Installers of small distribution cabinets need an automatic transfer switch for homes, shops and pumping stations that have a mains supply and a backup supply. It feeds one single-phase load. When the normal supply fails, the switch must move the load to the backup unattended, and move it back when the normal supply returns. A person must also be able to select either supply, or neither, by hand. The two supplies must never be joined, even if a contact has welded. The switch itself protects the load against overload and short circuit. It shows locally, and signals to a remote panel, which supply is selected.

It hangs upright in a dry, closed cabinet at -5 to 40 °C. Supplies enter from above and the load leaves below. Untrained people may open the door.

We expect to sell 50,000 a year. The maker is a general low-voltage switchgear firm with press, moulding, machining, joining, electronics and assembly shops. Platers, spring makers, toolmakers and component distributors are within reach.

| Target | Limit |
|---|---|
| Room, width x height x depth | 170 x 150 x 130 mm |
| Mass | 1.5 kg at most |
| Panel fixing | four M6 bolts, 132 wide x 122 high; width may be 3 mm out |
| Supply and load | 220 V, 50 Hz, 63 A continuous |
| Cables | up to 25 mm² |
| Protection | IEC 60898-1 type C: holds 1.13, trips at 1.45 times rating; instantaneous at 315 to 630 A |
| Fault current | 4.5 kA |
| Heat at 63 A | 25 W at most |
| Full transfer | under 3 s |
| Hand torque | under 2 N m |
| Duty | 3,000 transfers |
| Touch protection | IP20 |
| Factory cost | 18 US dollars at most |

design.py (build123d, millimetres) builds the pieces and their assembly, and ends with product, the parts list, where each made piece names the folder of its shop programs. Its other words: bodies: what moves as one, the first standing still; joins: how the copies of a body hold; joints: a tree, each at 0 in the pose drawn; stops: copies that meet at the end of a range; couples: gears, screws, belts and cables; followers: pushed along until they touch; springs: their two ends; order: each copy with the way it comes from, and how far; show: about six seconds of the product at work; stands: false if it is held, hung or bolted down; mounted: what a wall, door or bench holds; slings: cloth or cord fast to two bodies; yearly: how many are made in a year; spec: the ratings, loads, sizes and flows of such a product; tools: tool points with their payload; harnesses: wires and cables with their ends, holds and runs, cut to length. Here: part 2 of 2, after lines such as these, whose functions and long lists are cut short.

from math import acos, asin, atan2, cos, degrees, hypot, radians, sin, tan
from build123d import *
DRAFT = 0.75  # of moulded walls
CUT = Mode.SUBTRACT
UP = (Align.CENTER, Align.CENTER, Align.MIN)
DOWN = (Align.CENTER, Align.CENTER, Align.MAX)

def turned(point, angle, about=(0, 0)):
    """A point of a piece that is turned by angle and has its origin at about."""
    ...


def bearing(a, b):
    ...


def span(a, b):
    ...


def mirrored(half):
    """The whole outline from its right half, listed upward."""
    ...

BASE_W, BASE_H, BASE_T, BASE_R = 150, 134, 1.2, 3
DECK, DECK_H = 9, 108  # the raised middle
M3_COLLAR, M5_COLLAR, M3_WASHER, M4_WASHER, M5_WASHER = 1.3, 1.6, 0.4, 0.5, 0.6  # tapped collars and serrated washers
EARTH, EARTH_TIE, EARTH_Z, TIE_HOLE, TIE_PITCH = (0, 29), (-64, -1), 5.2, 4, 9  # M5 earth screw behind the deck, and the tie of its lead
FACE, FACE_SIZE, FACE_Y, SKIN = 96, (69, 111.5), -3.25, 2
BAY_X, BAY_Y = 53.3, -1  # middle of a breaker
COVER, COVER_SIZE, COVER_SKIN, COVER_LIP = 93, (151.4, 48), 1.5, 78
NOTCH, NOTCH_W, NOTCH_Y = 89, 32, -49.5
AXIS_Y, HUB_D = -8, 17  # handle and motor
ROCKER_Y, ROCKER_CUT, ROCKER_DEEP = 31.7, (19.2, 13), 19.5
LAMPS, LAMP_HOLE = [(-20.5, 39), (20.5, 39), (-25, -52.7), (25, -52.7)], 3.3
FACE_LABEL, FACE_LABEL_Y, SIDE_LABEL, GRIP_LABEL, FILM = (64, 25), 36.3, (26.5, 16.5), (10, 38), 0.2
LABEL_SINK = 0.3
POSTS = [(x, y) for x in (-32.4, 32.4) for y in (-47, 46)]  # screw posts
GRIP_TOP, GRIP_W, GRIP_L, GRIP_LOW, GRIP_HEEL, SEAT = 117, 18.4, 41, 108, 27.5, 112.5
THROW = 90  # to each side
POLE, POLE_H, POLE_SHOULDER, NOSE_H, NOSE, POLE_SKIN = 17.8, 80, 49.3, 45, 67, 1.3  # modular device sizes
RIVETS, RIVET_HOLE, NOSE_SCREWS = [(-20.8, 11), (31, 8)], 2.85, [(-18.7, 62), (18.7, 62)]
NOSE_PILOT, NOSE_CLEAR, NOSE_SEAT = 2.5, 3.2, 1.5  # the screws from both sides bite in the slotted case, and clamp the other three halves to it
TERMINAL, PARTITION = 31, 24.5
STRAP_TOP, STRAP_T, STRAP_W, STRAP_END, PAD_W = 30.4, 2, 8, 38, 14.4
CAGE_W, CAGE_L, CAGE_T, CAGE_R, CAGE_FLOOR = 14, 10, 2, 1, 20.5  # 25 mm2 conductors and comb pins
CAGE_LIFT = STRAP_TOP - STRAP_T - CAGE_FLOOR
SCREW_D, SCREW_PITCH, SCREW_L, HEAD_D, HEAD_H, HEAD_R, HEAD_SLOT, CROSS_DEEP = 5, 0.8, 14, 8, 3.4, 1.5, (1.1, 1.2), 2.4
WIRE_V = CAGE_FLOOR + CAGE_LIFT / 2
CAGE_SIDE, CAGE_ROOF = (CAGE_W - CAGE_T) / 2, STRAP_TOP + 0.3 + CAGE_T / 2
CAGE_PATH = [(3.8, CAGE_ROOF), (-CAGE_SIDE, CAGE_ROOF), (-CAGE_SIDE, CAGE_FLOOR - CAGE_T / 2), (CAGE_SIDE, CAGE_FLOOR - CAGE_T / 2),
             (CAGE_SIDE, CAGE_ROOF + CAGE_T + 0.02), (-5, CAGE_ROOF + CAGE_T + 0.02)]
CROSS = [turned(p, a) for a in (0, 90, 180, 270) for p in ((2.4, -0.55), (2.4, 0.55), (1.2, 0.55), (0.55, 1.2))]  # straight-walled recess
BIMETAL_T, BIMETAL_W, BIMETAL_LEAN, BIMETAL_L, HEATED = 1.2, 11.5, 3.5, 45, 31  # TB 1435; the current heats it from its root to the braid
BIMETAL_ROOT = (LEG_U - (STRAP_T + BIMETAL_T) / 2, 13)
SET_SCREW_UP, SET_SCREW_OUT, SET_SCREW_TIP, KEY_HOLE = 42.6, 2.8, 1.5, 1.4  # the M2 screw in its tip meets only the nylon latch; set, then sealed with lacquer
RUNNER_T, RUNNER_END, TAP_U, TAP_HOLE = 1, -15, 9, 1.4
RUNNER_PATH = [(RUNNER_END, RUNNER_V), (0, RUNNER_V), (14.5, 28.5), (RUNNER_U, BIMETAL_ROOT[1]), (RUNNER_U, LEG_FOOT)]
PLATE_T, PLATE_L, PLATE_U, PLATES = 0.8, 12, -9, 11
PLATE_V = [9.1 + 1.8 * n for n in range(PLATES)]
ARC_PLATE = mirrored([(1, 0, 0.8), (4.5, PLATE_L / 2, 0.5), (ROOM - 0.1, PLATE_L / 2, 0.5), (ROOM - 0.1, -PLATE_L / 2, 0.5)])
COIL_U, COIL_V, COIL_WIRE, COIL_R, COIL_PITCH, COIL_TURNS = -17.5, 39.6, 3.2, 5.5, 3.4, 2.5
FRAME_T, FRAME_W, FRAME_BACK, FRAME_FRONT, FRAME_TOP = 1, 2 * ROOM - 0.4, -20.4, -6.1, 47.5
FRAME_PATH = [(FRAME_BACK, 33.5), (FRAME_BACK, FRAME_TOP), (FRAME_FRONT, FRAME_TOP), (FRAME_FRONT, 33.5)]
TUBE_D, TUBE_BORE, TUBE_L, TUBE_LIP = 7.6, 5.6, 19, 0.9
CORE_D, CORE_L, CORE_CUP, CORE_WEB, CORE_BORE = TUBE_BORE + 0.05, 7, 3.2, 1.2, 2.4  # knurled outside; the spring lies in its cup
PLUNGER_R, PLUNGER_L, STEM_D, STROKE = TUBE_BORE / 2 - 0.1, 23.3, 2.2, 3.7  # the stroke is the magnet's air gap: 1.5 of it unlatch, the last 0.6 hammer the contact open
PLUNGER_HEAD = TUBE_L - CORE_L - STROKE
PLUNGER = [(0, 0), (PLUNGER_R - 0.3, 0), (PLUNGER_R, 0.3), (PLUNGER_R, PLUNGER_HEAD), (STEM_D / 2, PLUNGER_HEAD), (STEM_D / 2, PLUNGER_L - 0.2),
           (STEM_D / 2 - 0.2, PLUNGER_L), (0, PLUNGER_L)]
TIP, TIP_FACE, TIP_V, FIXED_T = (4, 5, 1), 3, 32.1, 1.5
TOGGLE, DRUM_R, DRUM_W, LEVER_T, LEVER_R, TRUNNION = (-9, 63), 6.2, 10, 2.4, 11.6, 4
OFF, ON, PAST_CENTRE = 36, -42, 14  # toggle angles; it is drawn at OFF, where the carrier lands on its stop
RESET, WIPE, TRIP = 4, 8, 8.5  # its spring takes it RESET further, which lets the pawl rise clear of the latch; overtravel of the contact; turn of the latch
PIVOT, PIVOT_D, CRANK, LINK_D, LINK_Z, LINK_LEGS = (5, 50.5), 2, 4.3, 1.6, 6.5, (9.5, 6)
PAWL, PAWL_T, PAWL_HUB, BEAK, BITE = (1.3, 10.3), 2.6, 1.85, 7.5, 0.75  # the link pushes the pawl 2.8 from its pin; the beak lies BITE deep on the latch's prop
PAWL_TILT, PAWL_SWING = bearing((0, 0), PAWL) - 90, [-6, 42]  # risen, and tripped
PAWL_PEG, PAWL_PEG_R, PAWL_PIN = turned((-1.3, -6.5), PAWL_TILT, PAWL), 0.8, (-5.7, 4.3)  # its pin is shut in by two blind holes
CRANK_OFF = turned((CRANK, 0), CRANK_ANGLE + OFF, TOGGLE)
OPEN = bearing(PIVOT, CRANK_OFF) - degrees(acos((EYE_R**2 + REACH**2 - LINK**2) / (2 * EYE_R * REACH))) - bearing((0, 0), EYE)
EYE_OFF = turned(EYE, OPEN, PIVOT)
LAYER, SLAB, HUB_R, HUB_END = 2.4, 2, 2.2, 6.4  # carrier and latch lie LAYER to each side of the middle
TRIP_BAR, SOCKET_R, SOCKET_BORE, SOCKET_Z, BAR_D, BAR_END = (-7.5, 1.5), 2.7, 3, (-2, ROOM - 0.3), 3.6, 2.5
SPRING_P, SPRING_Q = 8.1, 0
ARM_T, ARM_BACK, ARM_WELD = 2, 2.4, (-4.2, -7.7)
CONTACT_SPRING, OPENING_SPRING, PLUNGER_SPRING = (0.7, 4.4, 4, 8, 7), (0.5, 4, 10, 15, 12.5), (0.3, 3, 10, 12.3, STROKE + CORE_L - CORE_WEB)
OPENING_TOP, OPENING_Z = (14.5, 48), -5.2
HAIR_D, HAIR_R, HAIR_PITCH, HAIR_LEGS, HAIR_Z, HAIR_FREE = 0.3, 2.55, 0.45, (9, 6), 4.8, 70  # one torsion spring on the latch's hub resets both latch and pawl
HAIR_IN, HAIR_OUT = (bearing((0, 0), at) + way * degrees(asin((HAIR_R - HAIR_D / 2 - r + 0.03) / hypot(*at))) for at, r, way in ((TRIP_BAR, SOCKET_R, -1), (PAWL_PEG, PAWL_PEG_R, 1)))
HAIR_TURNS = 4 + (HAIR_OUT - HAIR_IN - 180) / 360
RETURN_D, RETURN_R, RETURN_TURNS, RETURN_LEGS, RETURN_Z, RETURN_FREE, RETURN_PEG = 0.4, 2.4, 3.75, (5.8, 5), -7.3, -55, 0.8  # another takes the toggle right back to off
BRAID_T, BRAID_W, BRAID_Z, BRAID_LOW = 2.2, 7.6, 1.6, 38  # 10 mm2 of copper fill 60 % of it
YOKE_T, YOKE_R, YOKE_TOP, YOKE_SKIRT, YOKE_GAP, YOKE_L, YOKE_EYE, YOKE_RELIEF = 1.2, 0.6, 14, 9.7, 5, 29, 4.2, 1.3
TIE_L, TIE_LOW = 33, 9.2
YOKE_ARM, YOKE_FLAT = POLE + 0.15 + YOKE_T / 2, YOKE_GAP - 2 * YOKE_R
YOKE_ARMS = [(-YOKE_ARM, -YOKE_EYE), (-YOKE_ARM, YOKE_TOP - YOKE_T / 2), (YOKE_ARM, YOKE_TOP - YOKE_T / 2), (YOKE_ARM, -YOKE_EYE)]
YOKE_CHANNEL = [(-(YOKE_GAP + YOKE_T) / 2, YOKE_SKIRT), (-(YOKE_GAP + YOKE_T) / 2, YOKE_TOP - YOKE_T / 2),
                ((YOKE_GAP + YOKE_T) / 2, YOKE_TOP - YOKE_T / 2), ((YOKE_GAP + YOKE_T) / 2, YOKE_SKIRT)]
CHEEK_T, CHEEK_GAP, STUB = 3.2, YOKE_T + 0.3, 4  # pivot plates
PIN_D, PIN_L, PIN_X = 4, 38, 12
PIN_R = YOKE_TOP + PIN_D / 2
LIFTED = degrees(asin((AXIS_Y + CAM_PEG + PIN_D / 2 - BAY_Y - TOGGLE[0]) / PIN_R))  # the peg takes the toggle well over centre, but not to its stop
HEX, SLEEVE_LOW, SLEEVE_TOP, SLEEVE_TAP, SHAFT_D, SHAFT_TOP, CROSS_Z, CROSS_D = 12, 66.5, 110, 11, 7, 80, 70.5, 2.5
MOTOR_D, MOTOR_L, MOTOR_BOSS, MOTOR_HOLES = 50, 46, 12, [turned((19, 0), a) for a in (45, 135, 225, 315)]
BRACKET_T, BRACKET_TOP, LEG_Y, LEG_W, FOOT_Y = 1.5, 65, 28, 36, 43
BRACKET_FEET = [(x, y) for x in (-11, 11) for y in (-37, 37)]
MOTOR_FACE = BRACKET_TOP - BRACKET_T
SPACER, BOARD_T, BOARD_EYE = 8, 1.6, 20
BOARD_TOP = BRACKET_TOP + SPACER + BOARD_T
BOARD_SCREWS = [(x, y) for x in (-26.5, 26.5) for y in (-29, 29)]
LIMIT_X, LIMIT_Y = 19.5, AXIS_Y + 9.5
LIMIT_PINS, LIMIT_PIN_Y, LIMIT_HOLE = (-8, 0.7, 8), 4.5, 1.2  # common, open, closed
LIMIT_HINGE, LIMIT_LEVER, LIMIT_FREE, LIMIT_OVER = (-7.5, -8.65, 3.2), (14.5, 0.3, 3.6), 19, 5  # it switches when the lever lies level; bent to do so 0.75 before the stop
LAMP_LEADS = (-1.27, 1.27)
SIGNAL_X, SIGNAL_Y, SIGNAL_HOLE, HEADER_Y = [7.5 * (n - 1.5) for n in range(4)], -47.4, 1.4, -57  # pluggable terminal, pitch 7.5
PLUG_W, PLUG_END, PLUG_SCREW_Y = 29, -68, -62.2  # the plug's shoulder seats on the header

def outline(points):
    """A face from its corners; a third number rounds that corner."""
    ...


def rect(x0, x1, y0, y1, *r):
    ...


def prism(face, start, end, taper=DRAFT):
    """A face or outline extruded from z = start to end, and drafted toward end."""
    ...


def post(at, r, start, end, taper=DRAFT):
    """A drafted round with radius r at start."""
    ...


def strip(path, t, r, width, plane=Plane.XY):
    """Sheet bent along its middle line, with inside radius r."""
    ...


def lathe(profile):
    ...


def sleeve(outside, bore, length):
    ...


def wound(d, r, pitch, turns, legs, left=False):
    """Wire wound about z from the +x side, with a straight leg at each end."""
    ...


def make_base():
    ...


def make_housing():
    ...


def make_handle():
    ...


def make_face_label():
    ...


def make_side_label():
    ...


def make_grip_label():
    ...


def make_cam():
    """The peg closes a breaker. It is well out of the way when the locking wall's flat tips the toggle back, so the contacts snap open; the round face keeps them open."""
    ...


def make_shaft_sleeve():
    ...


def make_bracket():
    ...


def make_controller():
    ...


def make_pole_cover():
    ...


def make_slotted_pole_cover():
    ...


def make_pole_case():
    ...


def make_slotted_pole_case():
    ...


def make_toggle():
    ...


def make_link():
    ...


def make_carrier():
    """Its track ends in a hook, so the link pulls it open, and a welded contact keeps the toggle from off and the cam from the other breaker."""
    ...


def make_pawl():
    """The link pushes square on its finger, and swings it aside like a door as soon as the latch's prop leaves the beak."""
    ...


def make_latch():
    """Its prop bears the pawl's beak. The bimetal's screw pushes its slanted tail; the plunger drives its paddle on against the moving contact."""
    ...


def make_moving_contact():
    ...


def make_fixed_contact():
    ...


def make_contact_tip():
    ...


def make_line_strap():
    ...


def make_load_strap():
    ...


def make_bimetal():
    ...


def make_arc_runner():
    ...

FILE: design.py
def make_arc_plate():
    return prism(ARC_PLATE, 0, PLATE_T, 0)


def make_trip_coil():
    return wound(COIL_WIRE, COIL_R, COIL_PITCH, COIL_TURNS, [COIL_V - STRAP_TOP] * 2)


def make_magnet_frame():
    with BuildPart() as frame:
        add(strip(FRAME_PATH, FRAME_T, FRAME_T, FRAME_W))
        with Locations((COIL_U, COIL_V)):
            Cylinder(TUBE_D / 2 + 0.05, 2 * TUBE_L, rotation=(0, 90, 0), mode=CUT)
    return frame.part


def make_coil_tube():
    """Its collar bears on the magnet frame, and its lip holds the core."""
    r, collar, end = TUBE_D / 2, PARTITION + FRAME_BACK - FRAME_T / 2, TUBE_L + TUBE_LIP
    return lathe([(TUBE_BORE / 2 + 0.14, 0), (r + 0.7, 0), (r + 0.7, collar), (r, collar), (r, end), (1.6, end), (1.6, TUBE_L), (TUBE_BORE / 2, TUBE_L),
                  (TUBE_BORE / 2, TUBE_L - CORE_L)])


def make_core():
    floor = CORE_L - CORE_WEB
    return lathe([(CORE_CUP / 2, 0), (CORE_D / 2, 0), (CORE_D / 2, CORE_L), (CORE_BORE / 2, CORE_L), (CORE_BORE / 2, floor), (CORE_CUP / 2, floor)])


def make_plunger():
    return lathe(PLUNGER)


def make_trip_bar():
    """Pressed up to its shoulder into one latch. Its thin end has 0.25 of play in the other, which it drags through the whole opening swing."""
    (low, top), shank, neck = SOCKET_Z, SOCKET_BORE / 2 + 0.02, POLE + SOCKET_Z[0] - 0.3
    return lathe([(0, low), (shank - 0.3, low), (shank, low + 0.6), (shank, top), (BAR_D / 2, top), (BAR_D / 2, neck), (BAR_END / 2, neck),
                  (BAR_END / 2, neck + 3, 0.4), (0, neck + 3)])


def coil_spring(wire, outside, coils, free, fitted):
    return sleeve(outside, outside - 2 * wire, fitted)


def make_contact_spring():
    return coil_spring(*CONTACT_SPRING)


def make_opening_spring():
    return coil_spring(*OPENING_SPRING)


def make_plunger_spring():
    return coil_spring(*PLUNGER_SPRING)


def make_latch_spring():
    return wound(HAIR_D, HAIR_R, HAIR_PITCH, HAIR_TURNS, HAIR_LEGS)


def make_toggle_spring():
    return wound(RETURN_D, RETURN_R, HAIR_PITCH, RETURN_TURNS, RETURN_LEGS, left=True)


def make_cage():
    with BuildPart() as cage:
        add(strip(CAGE_PATH, CAGE_T, CAGE_R, CAGE_L))
        with Locations((0, CAGE_ROOF)):
            Cylinder(SCREW_D / 2, 4 * CAGE_T, rotation=(90, 0, 0), mode=CUT)  # M5 through both layers
    return cage.part


def make_terminal_screw():
    with BuildPart() as screw:
        add(lathe([(0, -SCREW_L), (SCREW_D / 2 - 0.5, -SCREW_L), (SCREW_D / 2, 0.5 - SCREW_L), (SCREW_D / 2, 0), (HEAD_D / 2, 0), (HEAD_D / 2, HEAD_H, HEAD_R), (0, HEAD_H)]))
        add(prism(CROSS, HEAD_H, HEAD_H - CROSS_DEEP, 0), mode=CUT)
        with Locations((0, 0, HEAD_H)):
            Box(HEAD_D, *HEAD_SLOT, align=DOWN, mode=CUT)
    return screw.part


def make_tie_bar():
    with BuildPart() as bar:
        with BuildSketch(Plane.XY.offset(TIE_LOW)):
            Rectangle(TIE_L, YOKE_GAP - 0.2)
        extrude(amount=YOKE_TOP - YOKE_T - 0.1 - TIE_LOW, taper=DRAFT)
        chamfer(bar.edges().group_by(Axis.Z)[-1], 0.5)
        with BuildSketch(Plane.XY.offset(TIE_LOW)):
            with GridLocations(POLE, 0, 2, 1):
                Rectangle(DRUM_W + 0.3, LEVER_T + 0.1)
            Rectangle(POLE - DRUM_W - 2.8, LEVER_T)
        extrude(amount=LEVER_R - TIE_LOW, mode=CUT)
    return bar.part


def make_yoke():
    with BuildPart() as yoke:
        add(strip(YOKE_ARMS, YOKE_T, YOKE_R, 2 * YOKE_EYE, Plane.ZY))
        with BuildSketch():
            add(outline(mirrored([(YOKE_EYE, -YOKE_EYE, 4), (YOKE_EYE, YOKE_TOP)])))
            Circle(STUB / 2 + 0.1, mode=CUT)
        extrude(amount=2 * POLE, both=True, mode=Mode.INTERSECT)
        with Locations(*[(side * (YOKE_FLAT + YOKE_EYE) / 2, YOKE_TOP) for side in (-1, 1)]):
            Box(YOKE_EYE, 4 * YOKE_T, YOKE_L + 2 * YOKE_RELIEF, mode=CUT)
        add(strip(YOKE_CHANNEL, YOKE_T, YOKE_R, YOKE_L))
    return yoke.part


def make_drive_pin():
    with BuildPart() as pin:
        Sphere(PIN_D / 2)
        Cylinder(PIN_D / 2, PIN_L - PIN_D / 2, align=UP)
        chamfer(pin.edges().group_by(Axis.Z)[-1], 0.3)
    return pin.part


def make_right_pivot_plate():
    with BuildPart() as plate:
        with BuildSketch(Plane.XY.offset(CHEEK_GAP)):
            with Locations((0, NOSE_SCREWS[0][1])):
                RectangleRounded(NOSE_H, 8, 2)
            with Locations(TOGGLE):
                Circle(DRUM_R)
        extrude(amount=CHEEK_T - CHEEK_GAP)
        for at, r in (NOSE_SCREWS[0], 3.75), (NOSE_SCREWS[1], 3.75), (TOGGLE, STUB / 2):
            add(post(at, r, CHEEK_GAP, 0))
        with Locations(*[(*at, CHEEK_T) for at in NOSE_SCREWS]):
            CounterBoreHole(1.55, 2.85, CHEEK_T - NOSE_SEAT)
    return plate.part


def make_left_pivot_plate():
    return make_right_pivot_plate().mirror(Plane.XY)


# Bought parts


def make_braid():
    """It hangs in a loop between the moving contact, near its pivot, and the bimetal."""
    arm = [turned((ARM_BACK + BRAID_T / 2, q), OPEN, PIVOT) for q in (ARM_WELD[0], ARM_WELD[1] - 0.4)]
    bimetal = [turned((-(BIMETAL_T + BRAID_T) / 2, v), BIMETAL_LEAN, BIMETAL_ROOT) for v in (HEATED, HEATED + 4)]
    return strip([*arm, (14.3, BRAID_LOW), (18.2, BRAID_LOW), *bimetal], BRAID_T, 1, BRAID_W, Plane.XY.offset(BRAID_Z))


def make_motor():
    with BuildPart() as motor:
        add(lathe([(0, -MOTOR_L), (MOTOR_D / 2, -MOTOR_L, 2), (MOTOR_D / 2, 0), (MOTOR_BOSS / 2, 0), (MOTOR_BOSS / 2, 2), (SHAFT_D / 2 + 0.05, 2), (SHAFT_D / 2 + 0.05, -10), (0, -10)]))
        with Locations((-MOTOR_D / 2, 0, -MOTOR_L + 12)):
            Box(12, 18, 16)  # capacitor and lead outlet
        with Locations(*MOTOR_HOLES):
            Hole(1.5, 7)
    return motor.part


def make_motor_shaft():
    with BuildPart() as shaft:
        add(lathe(rect(0, SHAFT_D / 2 - 0.01, MOTOR_FACE - 10, SHAFT_TOP)))
        with Locations((0, 0, CROSS_Z)):
            Cylinder(CROSS_D / 2, SHAFT_D, rotation=(90, 0, 0), mode=CUT)
    return shaft.part


def make_rocker_body():
    with BuildPart() as body:
        Box(21, 15, 2, align=UP)
        chamfer(body.edges().group_by(Axis.Z)[-1], 1.2)
        Box(ROCKER_CUT[0] - 0.3, ROCKER_CUT[1] - 0.3, 12.5, align=DOWN)
        with BuildSketch(Plane.XZ):  # snap wedges
            Polygon((9.4, -1.7), (10.1, -2.9), (9.4, -8), align=None)
            mirror(about=Plane.YZ)
        extrude(amount=3, both=True)
        with Locations((0, 0, -7)):
            Box(16, 10.4, 10, align=UP, mode=CUT)
        Cylinder(0.65, 12, rotation=(90, 0, 0), mode=CUT)
        with Locations((0, 0, -12.5), (-7, 0, -12.5)):
            Box(0.8, 4.8, ROCKER_DEEP - 12.5, align=DOWN)
    return body.part


def make_rocker():
    with BuildPart() as rocker:
        with BuildSketch(Plane.XZ):
            Circle(7.7)
            add(outline([(-8, -3), (8, -3), (8, 7.5), (0, 3.4, 15), (-8, 2.2)]), mode=Mode.INTERSECT)
        extrude(amount=5, both=True)
        Cylinder(0.6, 11.8, rotation=(90, 0, 0))
    return rocker.part


def make_lamp():
    top = FACE + 0.8 - BOARD_TOP
    with BuildPart() as lamp:
        add(lathe([(0, 0), (2, 0), (2, top - 4.5), (1.5, top - 4.5), (1.5, top, 1.4), (0, top)]))
        with Locations(*[(x, 0) for x in LAMP_LEADS]):
            Box(0.5, 0.5, 3, align=DOWN)
    return lamp.part


def make_right_limit_switch():
    with BuildPart() as switch:
        add(prism(rect(-9.9, 9.9, -7.3, 2.9, 0.4), 0, 6.4, 0))
        with Locations((-4.75, 0), (4.75, 0)):
            Cylinder(1.2, 6.4, align=UP, mode=CUT)
        with Locations(LIMIT_HINGE):
            Box(2, 2.8, 5.6)
            Box(2, 2.7, LIMIT_LEVER[2] + 0.2, mode=CUT)
            Cylinder(0.5, 5.6, mode=CUT)
        with Locations(*[(x, 0) for x in LIMIT_PINS]):
            add(strip([(2.9, 3.2), (LIMIT_PIN_Y, 3.2), (LIMIT_PIN_Y, -3)], 0.5, 0.3, 1, Plane.YZ))
    return switch.part


def make_limit_lever():
    with BuildPart() as lever:
        Box(*LIMIT_LEVER, align=(Align.MIN, Align.CENTER, Align.CENTER))
        Cylinder(0.45, 5.6)
    return lever.part


def make_header():
    with BuildPart() as header:
        add(prism(rect(-15.2, 15.2, HEADER_Y, HEADER_Y + 12), 0, 8.5, 0))
        add(prism(rect(-PLUG_W / 2 + 0.4, PLUG_W / 2 - 0.4, HEADER_Y, HEADER_Y + 7), 1, 7.4, 0), mode=CUT)
        with Locations(*[(x, SIGNAL_Y) for x in SIGNAL_X]):
            Box(0.9, 0.9, 3.5, align=DOWN)
    return header.part


def make_plug():
    top = NOTCH - BOARD_TOP
    with BuildPart() as plug:
        add(prism(rect(-PLUG_W / 2, PLUG_W / 2, PLUG_END, HEADER_Y, 0.3), 0, top, 0))
        add(prism(rect(-PLUG_W / 2 + 0.4, PLUG_W / 2 - 0.4, HEADER_Y, HEADER_Y + 7), 0.98, 7.42, 0))
        for x in SIGNAL_X:
            add(prism(rect(x - 1.1, x + 1.1, PLUG_END + 1.7, PLUG_END + 2.7), top, top - 1.5, 0), mode=CUT)
            add(prism(rect(x - 1.7, x + 1.7, PLUG_END, PLUG_END + 7.6), 2, 6, 0), mode=CUT)  # wire mouth
            with Locations((x, PLUG_SCREW_Y, top)):
                Hole(2, 3.5)
    return plug.part


def make_plug_screw():
    with BuildPart() as screw:
        Cylinder(1.95, 2.5, align=UP)
        with Locations((0, 0, 2.5)):
            Box(4, 0.7, 0.8, align=DOWN, mode=CUT)
    return screw.part


def make_rivet():
    grip = POLE - 0.5
    return lathe([(0.95, -grip - 0.3), (1.9, -grip - 0.3), (1.9, -grip), (1.25, -grip), (1.25, grip), (1.9, grip), (1.9, grip + 0.3), (0.95, grip + 0.3)])


def pan_screw(d, length, head, high, point=0.4):
    with BuildPart() as screw:
        add(lathe([(0, -length), (d / 2 - min(point, 1), -length), (d / 2, point - length), (d / 2, 0), (head / 2, 0), (head / 2, high, high / 2), (0, high)]))
        add(prism([(x * d / 4.5, y * d / 4.5) for x, y in CROSS], high, high * 0.4, 0), mode=CUT)
    return screw.part


POLE_X = [side * BAY_X + half * POLE / 2 for side in (-1, 1) for half in (-1, 1)]
WALL = Pos(0, 0, -PLUG_END) * Rot(90, 0, 0)
AXIS = WALL * Pos(0, AXIS_Y)
POLES, BAYS = ([WALL * Location(Plane((x, BAY_Y, DECK), x_dir=(0, 1, 0), z_dir=(1, 0, 0))) for x in xs] for xs in (POLE_X, (-BAY_X, BAY_X)))
LEVER, CARRIER = Pos(*TOGGLE) * Rot(0, 0, OFF), Pos(*PIVOT) * Rot(0, 0, OPEN)
ALONG, OUTWARD = Rot(0, 90, 0), Rot(-90, 0, 0)  # turn a piece's z to a pole's x and y
TUBE = Pos(-PARTITION, COIL_V) * ALONG
RETURN = Pos(*TOGGLE, RETURN_Z) * Rot(0, 0, 90)
HAIR = CARRIER * Pos(0, 0, HAIR_Z) * Rot(0, 0, HAIR_IN + 90)
SET_SCREW = Pos(*BIMETAL_ROOT) * Rot(0, 0, BIMETAL_LEAN) * Pos(0, SET_SCREW_UP, LAYER + SLAB / 2) * ALONG
TERMINALS = [pole * Pos(u, 0) for pole in POLES for u in (TERMINAL, -TERMINAL)]
OPENING_FOOT = Pos(OPENING_TOP[0], OPENING_TOP[1] - OPENING_SPRING[4], OPENING_Z) * OUTWARD
CONTACT_FOOT = CARRIER * Pos(SPRING_P, SPRING_Q) * OUTWARD
ROCKER = WALL * Pos(0, ROCKER_Y, FACE - LABEL_SINK + FILM)
EARTH_SEAT = WALL * Pos(*EARTH, DECK - BASE_T - M5_WASHER)
LIMITS = [WALL * Pos(side * (LIMIT_X + LIMIT_HINGE[0]), LIMIT_Y + LIMIT_HINGE[1], BOARD_TOP + LIMIT_HINGE[2]) * Rot(0, 90 - 90 * side, 0) for side in (-1, 1)]
M3_SEATS = [AXIS * Pos(x, y, DECK - BASE_T) * Rot(180, 0, 0) for x, y in BRACKET_FEET] + [AXIS * Pos(x, y, BRACKET_TOP) for x, y in MOTOR_HOLES]
M3_SEATS += [WALL * Pos(x, y, BOARD_TOP) for x, y in BOARD_SCREWS]


def copies(piece, places, at=Location()):
    return [place * at * piece for place in places]


if __name__ == "__main__":
    limit_switch = make_right_limit_switch()
    assembly = Compound(children=[
        WALL * make_base(),  # Base-1
        WALL * make_housing(),  # Housing-1
        AXIS * make_handle(),  # Handle-1
        WALL * Pos(0, FACE_LABEL_Y, FACE - LABEL_SINK) * make_face_label(),  # Face label-1
        *copies(make_side_label(), [WALL * Pos(x, 0, COVER) for x in (-BAY_X, BAY_X)]),  # Side label
        AXIS * Pos(0, 0, GRIP_TOP - LABEL_SINK) * make_grip_label(),  # Grip label-1
        AXIS * make_bracket(),  # Bracket-1
        AXIS * Pos(0, 0, MOTOR_FACE) * make_motor(),  # Gear motor-1
        AXIS * make_motor_shaft(),  # Motor shaft-1
        AXIS * make_shaft_sleeve(),  # Shaft sleeve-1
        AXIS * Pos(0, -8, CROSS_Z) * OUTWARD * sleeve(CROSS_D, CROSS_D - 1, 16),  # Cross pin-1
        AXIS * make_cam(),  # Cam-1
        WALL * Pos(0, 0, BOARD_TOP - BOARD_T) * make_controller(),  # Controller-1
        *copies(make_lamp(), [WALL * Pos(x, y, BOARD_TOP) for x, y in LAMPS]),  # Lamp
        WALL * Pos(-LIMIT_X, LIMIT_Y, BOARD_TOP) * limit_switch.mirror(Plane.YZ),  # Left limit switch-1
        WALL * Pos(LIMIT_X, LIMIT_Y, BOARD_TOP) * limit_switch,  # Right limit switch-1
        LIMITS[0] * Rot(0, 0, -LIMIT_FREE) * make_limit_lever(),  # Left limit lever-1
        LIMITS[1] * Rot(0, 0, -LIMIT_FREE) * make_limit_lever(),  # Right limit lever-1
        WALL * Pos(0, 0, BOARD_TOP) * make_header(),  # Signal header-1
        WALL * Pos(0, 0, BOARD_TOP) * make_plug(),  # Signal plug-1
        *copies(make_plug_screw(), [WALL * Pos(x, PLUG_SCREW_Y, NOTCH - 3.5) for x in SIGNAL_X]),  # Plug screw
        ROCKER * make_rocker_body(),  # Rocker body-1
        ROCKER * make_rocker(),  # Rocker-1
        *copies(make_pole_case(), POLES[::2]),  # Pole case
        *copies(make_slotted_pole_cover(), POLES[::2]),  # Slotted pole cover
        *copies(make_slotted_pole_case(), POLES[1::2]),  # Slotted pole case
        *copies(make_pole_cover(), POLES[1::2]),  # Pole cover
        *copies(make_toggle(), POLES, LEVER),  # Toggle
        *copies(make_link(), POLES, Pos(*CRANK_OFF) * Rot(0, 0, bearing(CRANK_OFF, EYE_OFF))),  # Link
        *copies(lathe(rect(0, PIVOT_D / 2, 0, 16)), POLES, CARRIER * Pos(0, 0, -8)),  # Pivot pin
        *copies(make_carrier(), POLES, CARRIER),  # Carrier
        *copies(lathe(rect(0, PIVOT_D / 2, 0, PAWL_PIN[1] - PAWL_PIN[0])), POLES, CARRIER * Pos(*PAWL, PAWL_PIN[0])),  # Pawl pin
        *copies(make_pawl(), POLES, CARRIER),  # Pawl
        *copies(make_latch(), POLES, CARRIER),  # Latch
        *copies(make_moving_contact(), POLES, CARRIER),  # Moving contact
        *copies(make_contact_spring(), POLES, CONTACT_FOOT),  # Contact spring
        *copies(make_opening_spring(), POLES, OPENING_FOOT),  # Opening spring
        *copies(make_latch_spring(), POLES, HAIR),  # Latch spring
        *copies(make_toggle_spring(), POLES, RETURN),  # Toggle spring
        *copies(make_braid(), POLES),  # Braid
        *copies(make_line_strap(), POLES),  # Line strap
        *copies(make_bimetal(), POLES),  # Bimetal
        *copies(lathe([(0, -4), (SET_SCREW_TIP / 2, -4), (1, -3.75), (1, 0), (0, 0)]), POLES, SET_SCREW * Pos(0, 0, 4 - SET_SCREW_OUT)),  # Calibrating screw
        *copies(make_arc_runner(), POLES),  # Arc runner
        *copies(make_arc_plate(), [pole * Pos(PLATE_U, v - PLATE_T / 2) for pole in POLES for v in PLATE_V], OUTWARD * Rot(0, 0, -90)),  # Arc plate
        *copies(make_fixed_contact(), POLES),  # Fixed contact
        *copies(make_contact_tip(), POLES, Pos(TIP_FACE - TIP[2], TIP_V) * ALONG * Rot(0, 0, 90)),  # Contact tip
        *copies(make_trip_coil(), POLES, Pos(COIL_U, COIL_V) * ALONG),  # Trip coil
        *copies(make_load_strap(), POLES, Pos(0, STRAP_TOP - STRAP_T) * OUTWARD),  # Load strap
        *copies(make_magnet_frame(), POLES),  # Magnet frame
        *copies(make_coil_tube(), POLES, TUBE),  # Coil tube
        *copies(make_core(), POLES, TUBE * Pos(0, 0, TUBE_L - CORE_L)),  # Core
        *copies(make_plunger(), POLES, TUBE),  # Plunger
        *copies(make_plunger_spring(), POLES, TUBE * Pos(0, 0, PLUNGER_HEAD)),  # Plunger spring
        *copies(make_cage(), TERMINALS, ALONG),  # Terminal cage
        *copies(make_terminal_screw(), TERMINALS, Pos(0, STRAP_TOP + SCREW_L) * OUTWARD),  # Terminal screw
        *copies(make_rivet(), [bay * Pos(*at) for bay in BAYS for at in RIVETS]),  # Case rivet
        *copies(make_trip_bar(), BAYS, CARRIER * Pos(*TRIP_BAR, -POLE / 2)),  # Trip bar
        *copies(make_tie_bar(), BAYS, LEVER * OUTWARD * Rot(0, 0, 90)),  # Tie bar
        *copies(make_yoke(), BAYS, LEVER),  # Yoke
        *copies(make_drive_pin(), [bay * LEVER * Pos(0, PIN_R) * Rot(0, turn, 0) for bay, turn in zip(BAYS, (180, 0))], Pos(0, 0, PIN_X - BAY_X)),  # Drive pin
        *copies(make_left_pivot_plate(), BAYS, Pos(0, 0, -POLE)),  # Left pivot plate
        *copies(make_right_pivot_plate(), BAYS, Pos(0, 0, POLE)),  # Right pivot plate
        *copies(pan_screw(2.9, 25, 5.5, 2.4, 2.3), [bay * Pos(*at) for bay in BAYS for at in NOSE_SCREWS], Rot(180, 0, 0) * Pos(0, 0, POLE + NOSE_SEAT)),  # Long plate screw
        *copies(pan_screw(2.9, 13, 5.5, 2.4, 2.3), [bay * Pos(*at) for bay in BAYS for at in NOSE_SCREWS], Pos(0, 0, POLE + NOSE_SEAT)),  # Short plate screw
        *copies(pan_screw(2.9, 9.5, 5.5, 2.4, 2.3), [WALL * Pos(x, y, DECK - BASE_T) for x, y in POSTS], Rot(180, 0, 0)),  # Housing screw
        *copies(sleeve(6, 3.2, M3_WASHER), M3_SEATS),  # Small lock washer
        *copies(pan_screw(3, 5, 5.6, 2.4), M3_SEATS[:4], Pos(0, 0, M3_WASHER)),  # Bracket screw
        *copies(pan_screw(3, 6, 5.6, 2.4), M3_SEATS[4:8], Pos(0, 0, M3_WASHER)),  # Motor screw
        *copies(pan_screw(3, 14, 5.6, 2.4), M3_SEATS[8:], Pos(0, 0, M3_WASHER)),  # Board screw
        *copies(sleeve(6, 3.2, SPACER), [WALL * Pos(x, y, BRACKET_TOP) for x, y in BOARD_SCREWS]),  # Spacer
        AXIS * Pos(0, 0, SEAT) * sleeve(8, 4.3, M4_WASHER),  # Lock washer-1

        AXIS * Pos(0, 0, SEAT + M4_WASHER) * pan_screw(4, 10, 8, 3.1),  # Handle screw-1
        EARTH_SEAT * sleeve(10, 5.3, M5_WASHER),  # Earth lock washer-1
        EARTH_SEAT * Rot(180, 0, 0) * pan_screw(5, 8, 9.5, 3.7),  # Earth screw-1
    ])


def spot(place, *p):
    return [round(c, 3) for c in (place * Pos(*p)).position]


def each(name, numbers):
    return [f"{name}-{n}" for n in numbers]


def put(names, way, travel):
    return {"put": names.split(", ") if isinstance(names, str) else names, "from": way, "travel": travel}


def made(folder, material, finish):
    return {"folder": folder, "material": material, "finish": finish}


def bought(name, material, finish, **more):
    return {"bought": name, "material": material, "finish": finish, **more}


RIGHT, LEFT, ABOVE, BELOW, FRONT, BACK = [1, 0, 0], [-1, 0, 0], [0, 0, 1], [0, 0, -1], [0, -1, 0], [0, 1, 0]
GREY, IVORY, BLUE, NYLON, STEEL, COPPER = "#8a9ba3 plastic", "#e9e6dc plastic", "#1558b8 plastic", "PA6-GF30 V0", "steel DC01", "copper ETP"
MOTOR = "reversible synchronous gear motor 220 V 10 W 15 rpm 0.8 N m, with capacitor and spur gears"
LIMIT = "subminiature microswitch 20 x 10 x 6.4 with hinge lever, 5 A 250 V, %s-angle PCB pins"
ROCKER_UNIT = "snap-in mains rocker switch, bezel 21 x 15, concave red rocker, 6 A 250 V"
PLUG_UNIT = "pluggable terminal plug, 4 poles, pitch 7.5, 300 V 15 A"

bodies = {"frame": ["Base-1"], "drive": ["Motor shaft-1", "Shaft sleeve-1", "Cross pin-1", "Cam-1", "Handle-1", "Lock washer-1", "Handle screw-1", "Grip label-1"],
          "rocker": ["Rocker-1"], "left limit": ["Left limit lever-1"], "right limit": ["Right limit lever-1"]}
joints = [{"name": "handle", "type": "hinge", "on": "frame", "moves": "drive", "at": spot(AXIS, 0, 0, SHAFT_TOP), "axis": FRONT, "range": [-THROW, THROW],
           "holds_by": ["Gear motor-1", "Motor shaft-1"]},  # no brake: the rotor's cogging holds it through the gears
          {"name": "manual", "type": "hinge", "on": "frame", "moves": "rocker", "at": spot(ROCKER, 0, 0, 0), "axis": ABOVE, "range": [0, 25],
           "holds_by": ["Rocker body-1", "Rocker-1"]}]
stops = [{"joint": "handle", "at": end, "between": ["Cam-1", "Bracket-1"]} for end in (-THROW, THROW)]
joins = [["Cross pin-1", "Shaft sleeve-1", "press"], ["Cross pin-1", "Motor shaft-1", "press"], ["Rocker body-1", "Housing-1", "snap"],
         ["Grip label-1", "Handle-1", "glue"], ["Signal plug-1", "Signal header-1", "press"]]  # the plug is held by its sprung contacts, and pulls out
joins += [[label, "Housing-1", "glue"] for label in ("Face label-1", "Side label-1", "Side label-2")]
ON_BOARD = each("Lamp", range(1, 5)) + ["Left limit switch-1", "Right limit switch-1", "Signal header-1"]
joins += [[part, "Controller-1", "solder"] for part in ON_BOARD]
couples, followers, springs, slings, order = [], [], [], [], []
HALVES = [(f"{case}-{b}", f"{cover}-{b}") for b in (1, 2) for case, cover in (("Pole case", "Slotted pole cover"), ("Slotted pole case", "Pole cover"))]

for side, hinge, axis in zip(("left", "right"), LIMITS, (BACK, FRONT)):
    joints.append({"name": f"{side} limit", "type": "hinge", "on": "frame", "moves": f"{side} limit", "at": spot(hinge, 0, 0, 0), "axis": axis,
                   "range": [0, LIMIT_FREE + LIMIT_OVER]})
    followers.append({"joint": f"{side} limit", "between": [f"{side.capitalize()} limit lever-1", "Cam-1"], "toward": -1})

for b, (supply, bay, closing) in enumerate(zip(("normal", "backup"), BAYS, (-THROW, THROW)), 1):
    pair = 2 * b - 1, 2 * b
    # The toggles lie in the tie bar, and the tie bar in the yoke, with 0.1 to 0.2 of play; they move as one
    bodies[supply] = [f"Yoke-{b}", f"Drive pin-{b}", f"Tie bar-{b}", *each("Toggle", pair)]
    joints.append({"name": supply, "type": "hinge", "on": "frame", "moves": supply, "at": spot(bay, *TOGGLE), "axis": LEFT, "range": [-RESET, OFF - ON]})
    stops += [{"joint": supply, "at": end, "between": [f"Toggle-{pair[0]}", f"Pole case-{b}"]} for end in (-RESET, OFF - ON)]
    followers.append({"joint": supply, "between": [f"Drive pin-{b}", "Cam-1"], "pushed": True})  # once tipped back over centre it snaps ahead of the cam to off
    followers.append({"joint": f"trip {pair[1]}", "between": [f"Latch-{pair[1]}", f"Trip bar-{b}"], "pushed": True})
    joins += [[f"Drive pin-{b}", f"Yoke-{b}", "weld"], [f"Trip bar-{b}", f"Latch-{pair[0]}", "press"]]  # projection weld
    for n in pair:
        pole, pivot, (case, cover) = POLES[n - 1], spot(POLES[n - 1], *PIVOT), HALVES[n - 1]
        for body, piece in ("link", "Link"), ("carrier", "Carrier"), ("pawl", "Pawl"), ("latch", "Latch"), ("contact", "Moving contact"), ("plunger", "Plunger"):
            bodies[f"{body} {n}"] = [f"{piece}-{n}"]
        joints += [
            {"name": f"link {n}", "type": "hinge", "on": supply, "moves": f"link {n}", "at": spot(pole, *CRANK_OFF), "axis": RIGHT, "range": [-15, 115]},
            {"name": f"carrier {n}", "type": "hinge", "on": "frame", "moves": f"carrier {n}", "at": pivot, "axis": LEFT, "range": [0, OPEN + 1.5]},
            {"name": f"pawl {n}", "type": "hinge", "on": f"carrier {n}", "moves": f"pawl {n}", "at": spot(pole * CARRIER, *PAWL, LAYER), "axis": RIGHT, "range": PAWL_SWING},
            {"name": f"trip {n}", "type": "hinge", "on": f"carrier {n}", "moves": f"latch {n}", "at": pivot, "axis": RIGHT, "range": [0, TRIP],
             **({"after": {"handle": closing}} if n == pair[0] else {})},
            {"name": f"wipe {n}", "type": "hinge", "on": f"carrier {n}", "moves": f"contact {n}", "at": pivot, "axis": RIGHT, "range": [0, WIPE + 1.5]},
            {"name": f"plunger {n}", "type": "slide", "on": "frame", "moves": f"plunger {n}", "at": spot(pole * TUBE, 0, 0, PLUNGER_HEAD / 2), "axis": ABOVE,
             "range": [0, STROKE]}]
        bodies[f"carrier {n}"].append(f"Pawl pin-{n}")
        followers += [{"joint": f"{joint} {n}", "between": [f"{one}-{n}", f"{other}-{n}"], "toward": way} for joint, one, other, way in [
            ("link", "Link", "Carrier", -1), ("pawl", "Pawl", "Latch", 1), ("carrier", "Pawl", "Link", -1), ("wipe", "Moving contact", "Contact tip", -1)]]
        stops += [{"joint": f"carrier {n}", "at": 0, "between": [f"Carrier-{n}", case]},
                  {"joint": f"trip {n}", "at": 0, "between": [f"Latch-{n}", f"Carrier-{n}"]},
                  {"joint": f"wipe {n}", "at": 0, "between": [f"Moving contact-{n}", f"Carrier-{n}"]},
                  {"joint": f"plunger {n}", "at": 0, "between": [f"Plunger-{n}", case]},
                  {"joint": f"plunger {n}", "at": STROKE, "between": [f"Plunger-{n}", f"Core-{n}"]}]
        hair_end = turned((HAIR_LEGS[1], -HAIR_R), HAIR_OUT)
        springs += [
            {"copy": f"Opening spring-{n}", "from": ["frame", spot(pole * OPENING_FOOT, 0, 0, 0)], "to": [f"carrier {n}", spot(pole * OPENING_FOOT, 0, 0, OPENING_SPRING[4])]},
            {"copy": f"Contact spring-{n}", "from": [f"contact {n}", spot(pole * CONTACT_FOOT, 0, 0, 0)],
             "to": [f"carrier {n}", spot(pole * CONTACT_FOOT, 0, 0, CONTACT_SPRING[4])]},
            {"copy": f"Plunger spring-{n}", "from": [f"plunger {n}", spot(pole * TUBE, 0, 0, PLUNGER_HEAD)], "to": ["frame", spot(pole * TUBE, 0, 0, TUBE_L - CORE_WEB)]},
            {"copy": f"Toggle spring-{n}", "from": ["frame", spot(pole * RETURN, RETURN_R, RETURN_LEGS[0], 0)],
             "to": [supply, spot(pole * RETURN, RETURN_LEGS[1], RETURN_R, HAIR_PITCH * RETURN_TURNS)]},
            {"copy": f"Latch spring-{n}", "from": [f"latch {n}", spot(pole * HAIR, HAIR_R, -HAIR_LEGS[0], 0)],
             "to": [f"pawl {n}", spot(pole * CARRIER, *hair_end, HAIR_Z + HAIR_PITCH * HAIR_TURNS)]}]
        slings.append([f"Braid-{n}", "frame", f"contact {n}"])
        joins += [[f"{one}-{n}", f"{other}-{n}", how] for one, other, how in [
            ("Bimetal", "Line strap", "solder"), ("Arc runner", "Bimetal", "solder"), ("Braid", "Bimetal", "solder"), ("Braid", "Moving contact", "solder"),
            ("Contact tip", "Fixed contact", "solder"), ("Calibrating screw", "Bimetal", "glue"),
            ("Trip coil", "Fixed contact", "weld"), ("Trip coil", "Load strap", "weld"), ("Core", "Coil tube", "press"), ("Pawl pin", "Carrier", "press")]]
        joins += [[f"Line strap-{n}", half, "press"] for half in (case, cover)]
        line, load = 2 * n - 1, 2 * n
        for t in line, load:
            bodies[f"screw {t}"], bodies[f"cage {t}"] = [f"Terminal screw-{t}"], [f"Terminal cage-{t}"]
            joints += [{"name": f"screw {t}", "type": "hinge", "on": "frame", "moves": f"screw {t}", "at": spot(TERMINALS[t - 1], 0, STRAP_TOP + SCREW_L), "axis": BACK,
                        "range": [0, 360 * CAGE_LIFT / SCREW_PITCH]},
                       {"name": f"cage {t}", "type": "slide", "on": "frame", "moves": f"cage {t}", "at": spot(TERMINALS[t - 1], 0, WIRE_V), "axis": FRONT,
                        "range": [0, CAGE_LIFT]}]
            couples.append({"follows": f"cage {t}", "drive": f"screw {t}", "ratio": SCREW_PITCH / 360, "between": [f"Terminal cage-{t}", f"Terminal screw-{t}"]})
        order += [
            {"group": f"thermal {n}", "steps": [
                {"put": [f"Line strap-{n}"]}, put(f"Bimetal-{n}", BELOW, 10), put(f"Arc runner-{n}", BELOW, 10), put(f"Braid-{n}", BELOW, 10),
                put(f"Moving contact-{n}", BELOW, 15), put(f"Calibrating screw-{n}", [0, *turned((0, 1), BIMETAL_LEAN)], 8),
                put(f"Terminal cage-{line}", ABOVE, 15), put(f"Terminal screw-{line}", FRONT, 10)]},
            {"group": f"striker {n}", "steps": [
                {"put": [f"Coil tube-{n}"]}, put(f"Core-{n}", BELOW, 20), put(f"Plunger spring-{n}", BELOW, 18), put(f"Plunger-{n}", BELOW, 25)]},
            {"group": f"magnetic {n}", "steps": [
                {"put": [f"Fixed contact-{n}"]}, put(f"Contact tip-{n}", ABOVE, 5), put(f"Trip coil-{n}", FRONT, 12), put(f"Load strap-{n}", BACK, 5),
                put(f"Magnet frame-{n}", FRONT, 16), put(f"@striker {n}", BELOW, 40), put(f"Terminal cage-{load}", BELOW, 15), put(f"Terminal screw-{load}", FRONT, 10)]},
            {"group": f"carrier {n}", "steps": [{"put": [f"Carrier-{n}"]}, put(f"Pawl pin-{n}", RIGHT, 8)]},
            {"group": f"pole {n}", "steps": [{"put": [case]}] + [put(part, RIGHT, 20) for part in [
                each("Arc plate", range(PLATES * (n - 1) + 1, PLATES * n + 1)), f"Pivot pin-{n}", f"@magnetic {n}", f"@carrier {n}", f"Opening spring-{n}", f"@thermal {n}",
                f"Contact spring-{n}", f"Pawl-{n}", f"Latch-{n}", f"Latch spring-{n}", f"Toggle spring-{n}", f"Toggle-{n}", f"Link-{n}", cover]]}]
    bodies[f"latch {pair[0]}"].append(f"Trip bar-{b}")
    joins += [[f"Case rivet-{r}", f"Pole cover-{b}", "stake"] for r in pair]
    outward = [0, -cos(radians(OFF)), -sin(radians(OFF))]
    order += [
        {"group": f"yoke {b}", "steps": [{"put": [f"Yoke-{b}"]}, put(f"Drive pin-{b}", outward, 6)]},
        {"group": f"breaker {b}", "steps": [
            {"put": [f"@pole {pair[0]}"]}, put(f"Trip bar-{b}", RIGHT, 14), put(f"@pole {pair[1]}", RIGHT, 18), put(each("Case rivet", pair), LEFT, 40),
            put(f"Tie bar-{b}", outward, 6), put(f"@yoke {b}", outward, 25), put(f"Left pivot plate-{b}", LEFT, 6), put(f"Right pivot plate-{b}", RIGHT, 6),
            put(each("Long plate screw", pair), LEFT, 28), put(each("Short plate screw", pair), RIGHT, 16)]}]

FOUR = range(1, 5)
order += [
    {"group": "motor", "steps": [
        {"put": ["Gear motor-1", "Motor shaft-1"]}, put("Bracket-1", FRONT, 75), put(each("Small lock washer", range(5, 9)), FRONT, 5),
        put(each("Motor screw", FOUR), FRONT, 10), put("Shaft sleeve-1", FRONT, 16), put("Cross pin-1", ABOVE, 20)]},
    {"group": "controller", "steps": [
        {"put": ["Controller-1"]}, put(each("Lamp", FOUR) + ["Signal header-1"], FRONT, 6), put("Left limit switch-1, Left limit lever-1", FRONT, 6),
        put("Right limit switch-1, Right limit lever-1", FRONT, 6)]},
    {"put": ["Base-1"]}, put("@motor", FRONT, 10), put(each("Small lock washer", FOUR), BACK, 10), put(each("Bracket screw", FOUR), BACK, 15),
    put("Earth lock washer-1", BACK, 10), put("Earth screw-1", BACK, 15), put(each("Spacer", FOUR), FRONT, 10),
    put("@controller", FRONT, 45), put(each("Small lock washer", range(9, 13)), FRONT, 5), put(each("Board screw", FOUR), FRONT, 16),
    put("@breaker 1", LEFT, 30), put("@breaker 2", RIGHT, 30), put("Cam-1", FRONT, 42), put("Housing-1", FRONT, 105), put(each("Housing screw", FOUR), BACK, 18),
    put("Handle-1", FRONT, 20), put("Lock washer-1", FRONT, 8), put("Handle screw-1", FRONT, 16), put("Face label-1, Side label-1, Side label-2, Grip label-1", FRONT, 5),
    put("Rocker body-1, Rocker-1", FRONT, 22), put(["Signal plug-1", *each("Plug screw", FOUR)], BELOW, 12)]


def pads(ref):
    return {"board": "Controller-1", "ref": ref, "out": BACK}


def tap(n):
    """The control wire is welded to the line side before that goes into the case, and leaves between the case halves."""
    (u0, v0), (u1, v1) = RUNNER_PATH[1:3]
    under = turned(((TAP_U - u0 - RUNNER_T / 2) / (u1 - u0) * span((u0, v0), (u1, v1)), -RUNNER_T / 2), bearing((u0, v0), (u1, v1)), (u0, v0))
    return {"on": f"Arc runner-{n}", "by": "weld", "at": spot(POLES[n - 1], *under), "out": BACK, "after": f"Arc runner-{n}"}


def led(side, *points):
    return [spot(WALL, side * x, y, z) for x, y, z in points]


harnesses = [
    {"name": f"{supply} taps", "after": f"@breaker {b}", "ends": {"board": pads(f"J{b}"), "outer": tap(outer), "inner": tap(inner)},
     "holds": {"pair": {"by": "glue", "on": "Base-1", "at": led(side, (30, 15, DECK + 1.4))[0], "along": [-0.5 * side, 0, 0.85]}},
     "runs": [["outer", 55, *led(side, (62, 8, 13), (55, 5.5, 11), (40, 5.5, 11)), "pair"], ["inner", 33, *led(side, (44, 8, 13), (37, 9, 11)), "pair"],
              ["pair", 80, *led(side, (27, 33, 22), (26, 39, 50)), "board"]],
     "wires": [[f"L{b}", f"{line}.1", "board.1", "0.5 mm2 PTFE red", 0.1], [f"N{b}", f"{neutral}.1", "board.2", "0.5 mm2 PTFE blue", 0.1]]}
    for supply, b, side, outer, inner, line, neutral in (("Normal", 1, -1, 1, 2, "outer", "inner"), ("Backup", 2, 1, 4, 3, "inner", "outer"))]
harnesses += [
    {"name": "Motor leads", "after": "Board screw-1",
     "ends": {"motor": {"on": "Gear motor-1", "by": "lead", "at": spot(AXIS, -MOTOR_D / 2 - 3, -9, MOTOR_FACE - MOTOR_L + 12), "out": BELOW, "row": BACK, "pitch": 2.5},
              "board": pads("J3")},
     "runs": [["motor", 75, *led(-1, (27, -34, 31), (16, -44, 42), (11, -43, 56)), "board"]],
     "wires": [[name, f"motor.{pin}", f"board.{pin}", f"AWG22 {colour}", 0.05] for pin, (name, colour) in enumerate((("M1", "red"), ("M2", "yellow"), ("MC", "black")), 1)]},
    {"name": "Earth lead", "after": "Earth screw-1",
     "ends": {"stud": {"on": "Earth screw-1", "by": "ring M5", "at": spot(EARTH_SEAT, 0, 0, 0), "out": [-0.7, 0, -0.7], "row": BACK},
              "panel": {"by": "open", "at": spot(WALL, -BASE_W / 2, EARTH_TIE[1], EARTH_Z), "out": RIGHT}},  # it goes on to the panel's earth bar
     "holds": {"tie": {"tie": "Base-1", "at": spot(WALL, *EARTH_TIE, EARTH_Z), "along": LEFT}},
     "runs": [["stud", 62, "tie", 10, "panel"]], "wires": [["PE", "stud.1", "panel.1", "6 mm2 green-yellow"]]},
    {"name": "Rocker leads", "after": "Board screw-1",
     "ends": {"board": pads("SW3"), "rocker": {"on": "Rocker body-1", "by": "spade 4.8", "at": spot(ROCKER, -3.5, 0, -13), "out": BACK, "row": LEFT, "pitch": 7}},
     "holds": {"tape": {"by": "tape", "on": "Gear motor-1", "at": spot(AXIS, MOTOR_D / 2 + 1.8, 0, 40), "along": ABOVE}},
     "runs": [["board", 80, *led(1, (8, -43, 52), (24, -38, 42)), "tape", 115, *led(1, (22, 24, 36), (12, 42, 24), (-2, 34, 34)), "rocker"]],
     "wires": [["NX", "board.1", "rocker.1", "AWG22 silicone blue", 0.05], ["MC", "board.2", "rocker.2", "AWG22 silicone black", 0.05]]}]

product = {
    "name": "Dual power automatic transfer switch, 2 poles, 220 V 63 A",
    "yearly": 50000,
    "pieces": {
        "Base": made("base", STEEL, "black paint"),
        "Housing": made("housing", "PC-ABS V0", GREY),
        "Handle": made("handle", "ABS V0", BLUE),
        **{name: made(name.lower().replace(" ", "_"), material, finish) for material, finish, names in [
            ("polyester film", "white plastic", ["Face label", "Side label", "Grip label"]),
            ("acetal (POM)", "white plastic", ["Cam"]),
            (NYLON, IVORY, ["Pole case", "Pole cover", "Slotted pole case", "Slotted pole cover", "Carrier", "Pawl", "Latch", "Coil tube", "Trip bar"]),
            (NYLON, BLUE, ["Toggle", "Tie bar"]),
            (NYLON, "#c9d0dc plastic", ["Left pivot plate", "Right pivot plate"]),
            (STEEL, "zinc steel", ["Bracket", "Yoke", "Terminal cage", "Magnet frame"]),
            (STEEL, "nickel", ["Arc plate", "Arc runner"]),
            (COPPER, "tin", ["Line strap", "Load strap"]),
            (COPPER, "copper", ["Fixed contact"]),
            (f"enamelled {COPPER}", "copper", ["Trip coil"]),  # its legs are stripped for the welds
            (COPPER, "silver", ["Moving contact"]),
            ("silver contact AgSnO2", "silver", ["Contact tip"]),
            ("bimetal strip steel", "steel", ["Bimetal"]),
            ("cold-heading steel C10C", "zinc steel", ["Terminal screw", "Drive pin", "Plunger", "Core"]),
            ("free-cutting steel 11SMnPb30", "zinc steel", ["Shaft sleeve"]),
            ("stainless steel 304", "stainless steel", ["Link"]),
            ("spring steel", "steel", ["Contact spring", "Opening spring", "Plunger spring", "Latch spring", "Toggle spring"]),
            ("FR4", "green plastic", ["Controller"])] for name in names},
        "Gear motor": bought(MOTOR, "steel", "black paint", grams=250, threads=[
            {"male": False, "d": 3, "pitch": 0.5, "from": [x, y, 0], "to": [x, y, -7]} for x, y in MOTOR_HOLES]),
        "Motor shaft": bought(MOTOR, "steel", "steel", grams=8),
        "Rocker body": bought(ROCKER_UNIT, "pa66", "black plastic", grams=2.8),
        "Rocker": bought(ROCKER_UNIT, "pa66", "#e0282a plastic", grams=0.9),
        **{f"{side} limit {part}": bought(LIMIT % side.lower(), material, finish, grams=grams) for side in ("Left", "Right")
           for part, material, finish, grams in (("switch", "pbt", "black plastic", 1.6), ("lever", "stainless steel", "stainless steel", 0.15))},
        "Lamp": bought("LED 3 mm red on a 17 mm spacer", "epoxy", "#a01818 plastic", grams=0.3),
        "Signal header": bought("pluggable terminal header, 4 poles, pitch 7.5, right angle", "pa66", "#9fd89a plastic", grams=2.5),
        "Signal plug": bought(PLUG_UNIT, "pa66", "#9fd89a plastic", grams=6),
        "Plug screw": bought(PLUG_UNIT, "steel", "zinc steel", grams=0.3),
        "Braid": bought("flat copper braid 10 mm2", "braided copper cord", "copper", grams=2),
        "Cross pin": bought("slotted spring pin ISO 8752 2.5 x 16", "spring steel", "blackened steel", grams=0.4),
        "Case rivet": bought("tubular rivet 2.5 x 0.3 x 36, DIN 7340, brass", "brass", "nickel", grams=0.6, set=True),
        "Lock washer": bought("serrated lock washer DIN 6798 A 4.3", "spring steel", "zinc steel", grams=0.1),
        "Earth lock washer": bought("serrated lock washer DIN 6798 A 5.3", "spring steel", "zinc steel", grams=0.2),
        "Small lock washer": bought("serrated lock washer DIN 6798 A 3.2", "spring steel", "zinc steel", grams=0.05),
        "Spacer": bought("round spacer M3 x 8, bore 3.2, outside 6, nylon", "pa66", "white plastic", grams=0.2),
        **{name: {"bought": size} for name, size in {
            "Pivot pin": "ISO2338 2x16", "Pawl pin": "ISO2338 2x10", "Calibrating screw": "ISO4026 M2x4", "Long plate screw": "TAPPING 2.9x25", "Short plate screw": "TAPPING 2.9x13",
            "Housing screw": "TAPPING 2.9x9.5", "Bracket screw": "ISO7045 M3x5", "Motor screw": "ISO7045 M3x6", "Board screw": "ISO7045 M3x14",
            "Handle screw": "ISO7045 M4x10", "Earth screw": "ISO7045 M5x8"}.items()}},
    "bodies": bodies, "joins": joins, "joints": joints, "stops": stops, "couples": couples, "followers": followers,
    "springs": springs, "slings": slings, "order": order, "harnesses": harnesses,
    "show": [{"move": {"handle": -THROW}, "seconds": 1}, {"light": True, "seconds": 0.8}, {"move": {"handle": THROW}, "seconds": 2, "steady": True},
             {"move": {"manual": 25}, "seconds": 0.6}, {"move": {"handle": -THROW}, "seconds": 2, "steady": True}, {"move": {"manual": 0}, "seconds": 0.5}],
    "stands": False, "mounted": ["Base-1"],
    "spec": {"volts": 220, "amps": 63, "hz": 50, "ka": 4.5, "watts_lost": 20, "ip": "IP20", "size": [152, 117, 135], "grams": 1330,
             "mates": [["Base-1", "four M6 slots 132 x 122"],
                       *[[f"Terminal cage-{t}", "comb terminal", spot(TERMINALS[t - 1], way * CAGE_L / 2, WIRE_V), axis] for t, way, axis in ((1, 1, ABOVE), (2, -1, BELOW))]],
             "swap": {"pull": FRONT, "grip": "Housing-1", "release": "four M6 panel bolts", "live": False, "tools": True},
             "work": [{"drive": "handle", "by": "motor", "out": "backup", "travel": OFF + LIFTED, "newtons": 280, "rated": 800}]},
}
product["pieces"]["Terminal screw"]["threads"] = [{"male": True, "d": SCREW_D, "pitch": SCREW_PITCH, "from": [0, 0, -SCREW_L], "to": [0, 0, -1.2]}]
product["pieces"]["Terminal cage"]["threads"] = [{"male": False, "d": SCREW_D, "pitch": SCREW_PITCH, "from": [0, CAGE_ROOF - CAGE_T / 2, 0], "to": [0, CAGE_ROOF + 1.5 * CAGE_T, 0]}]
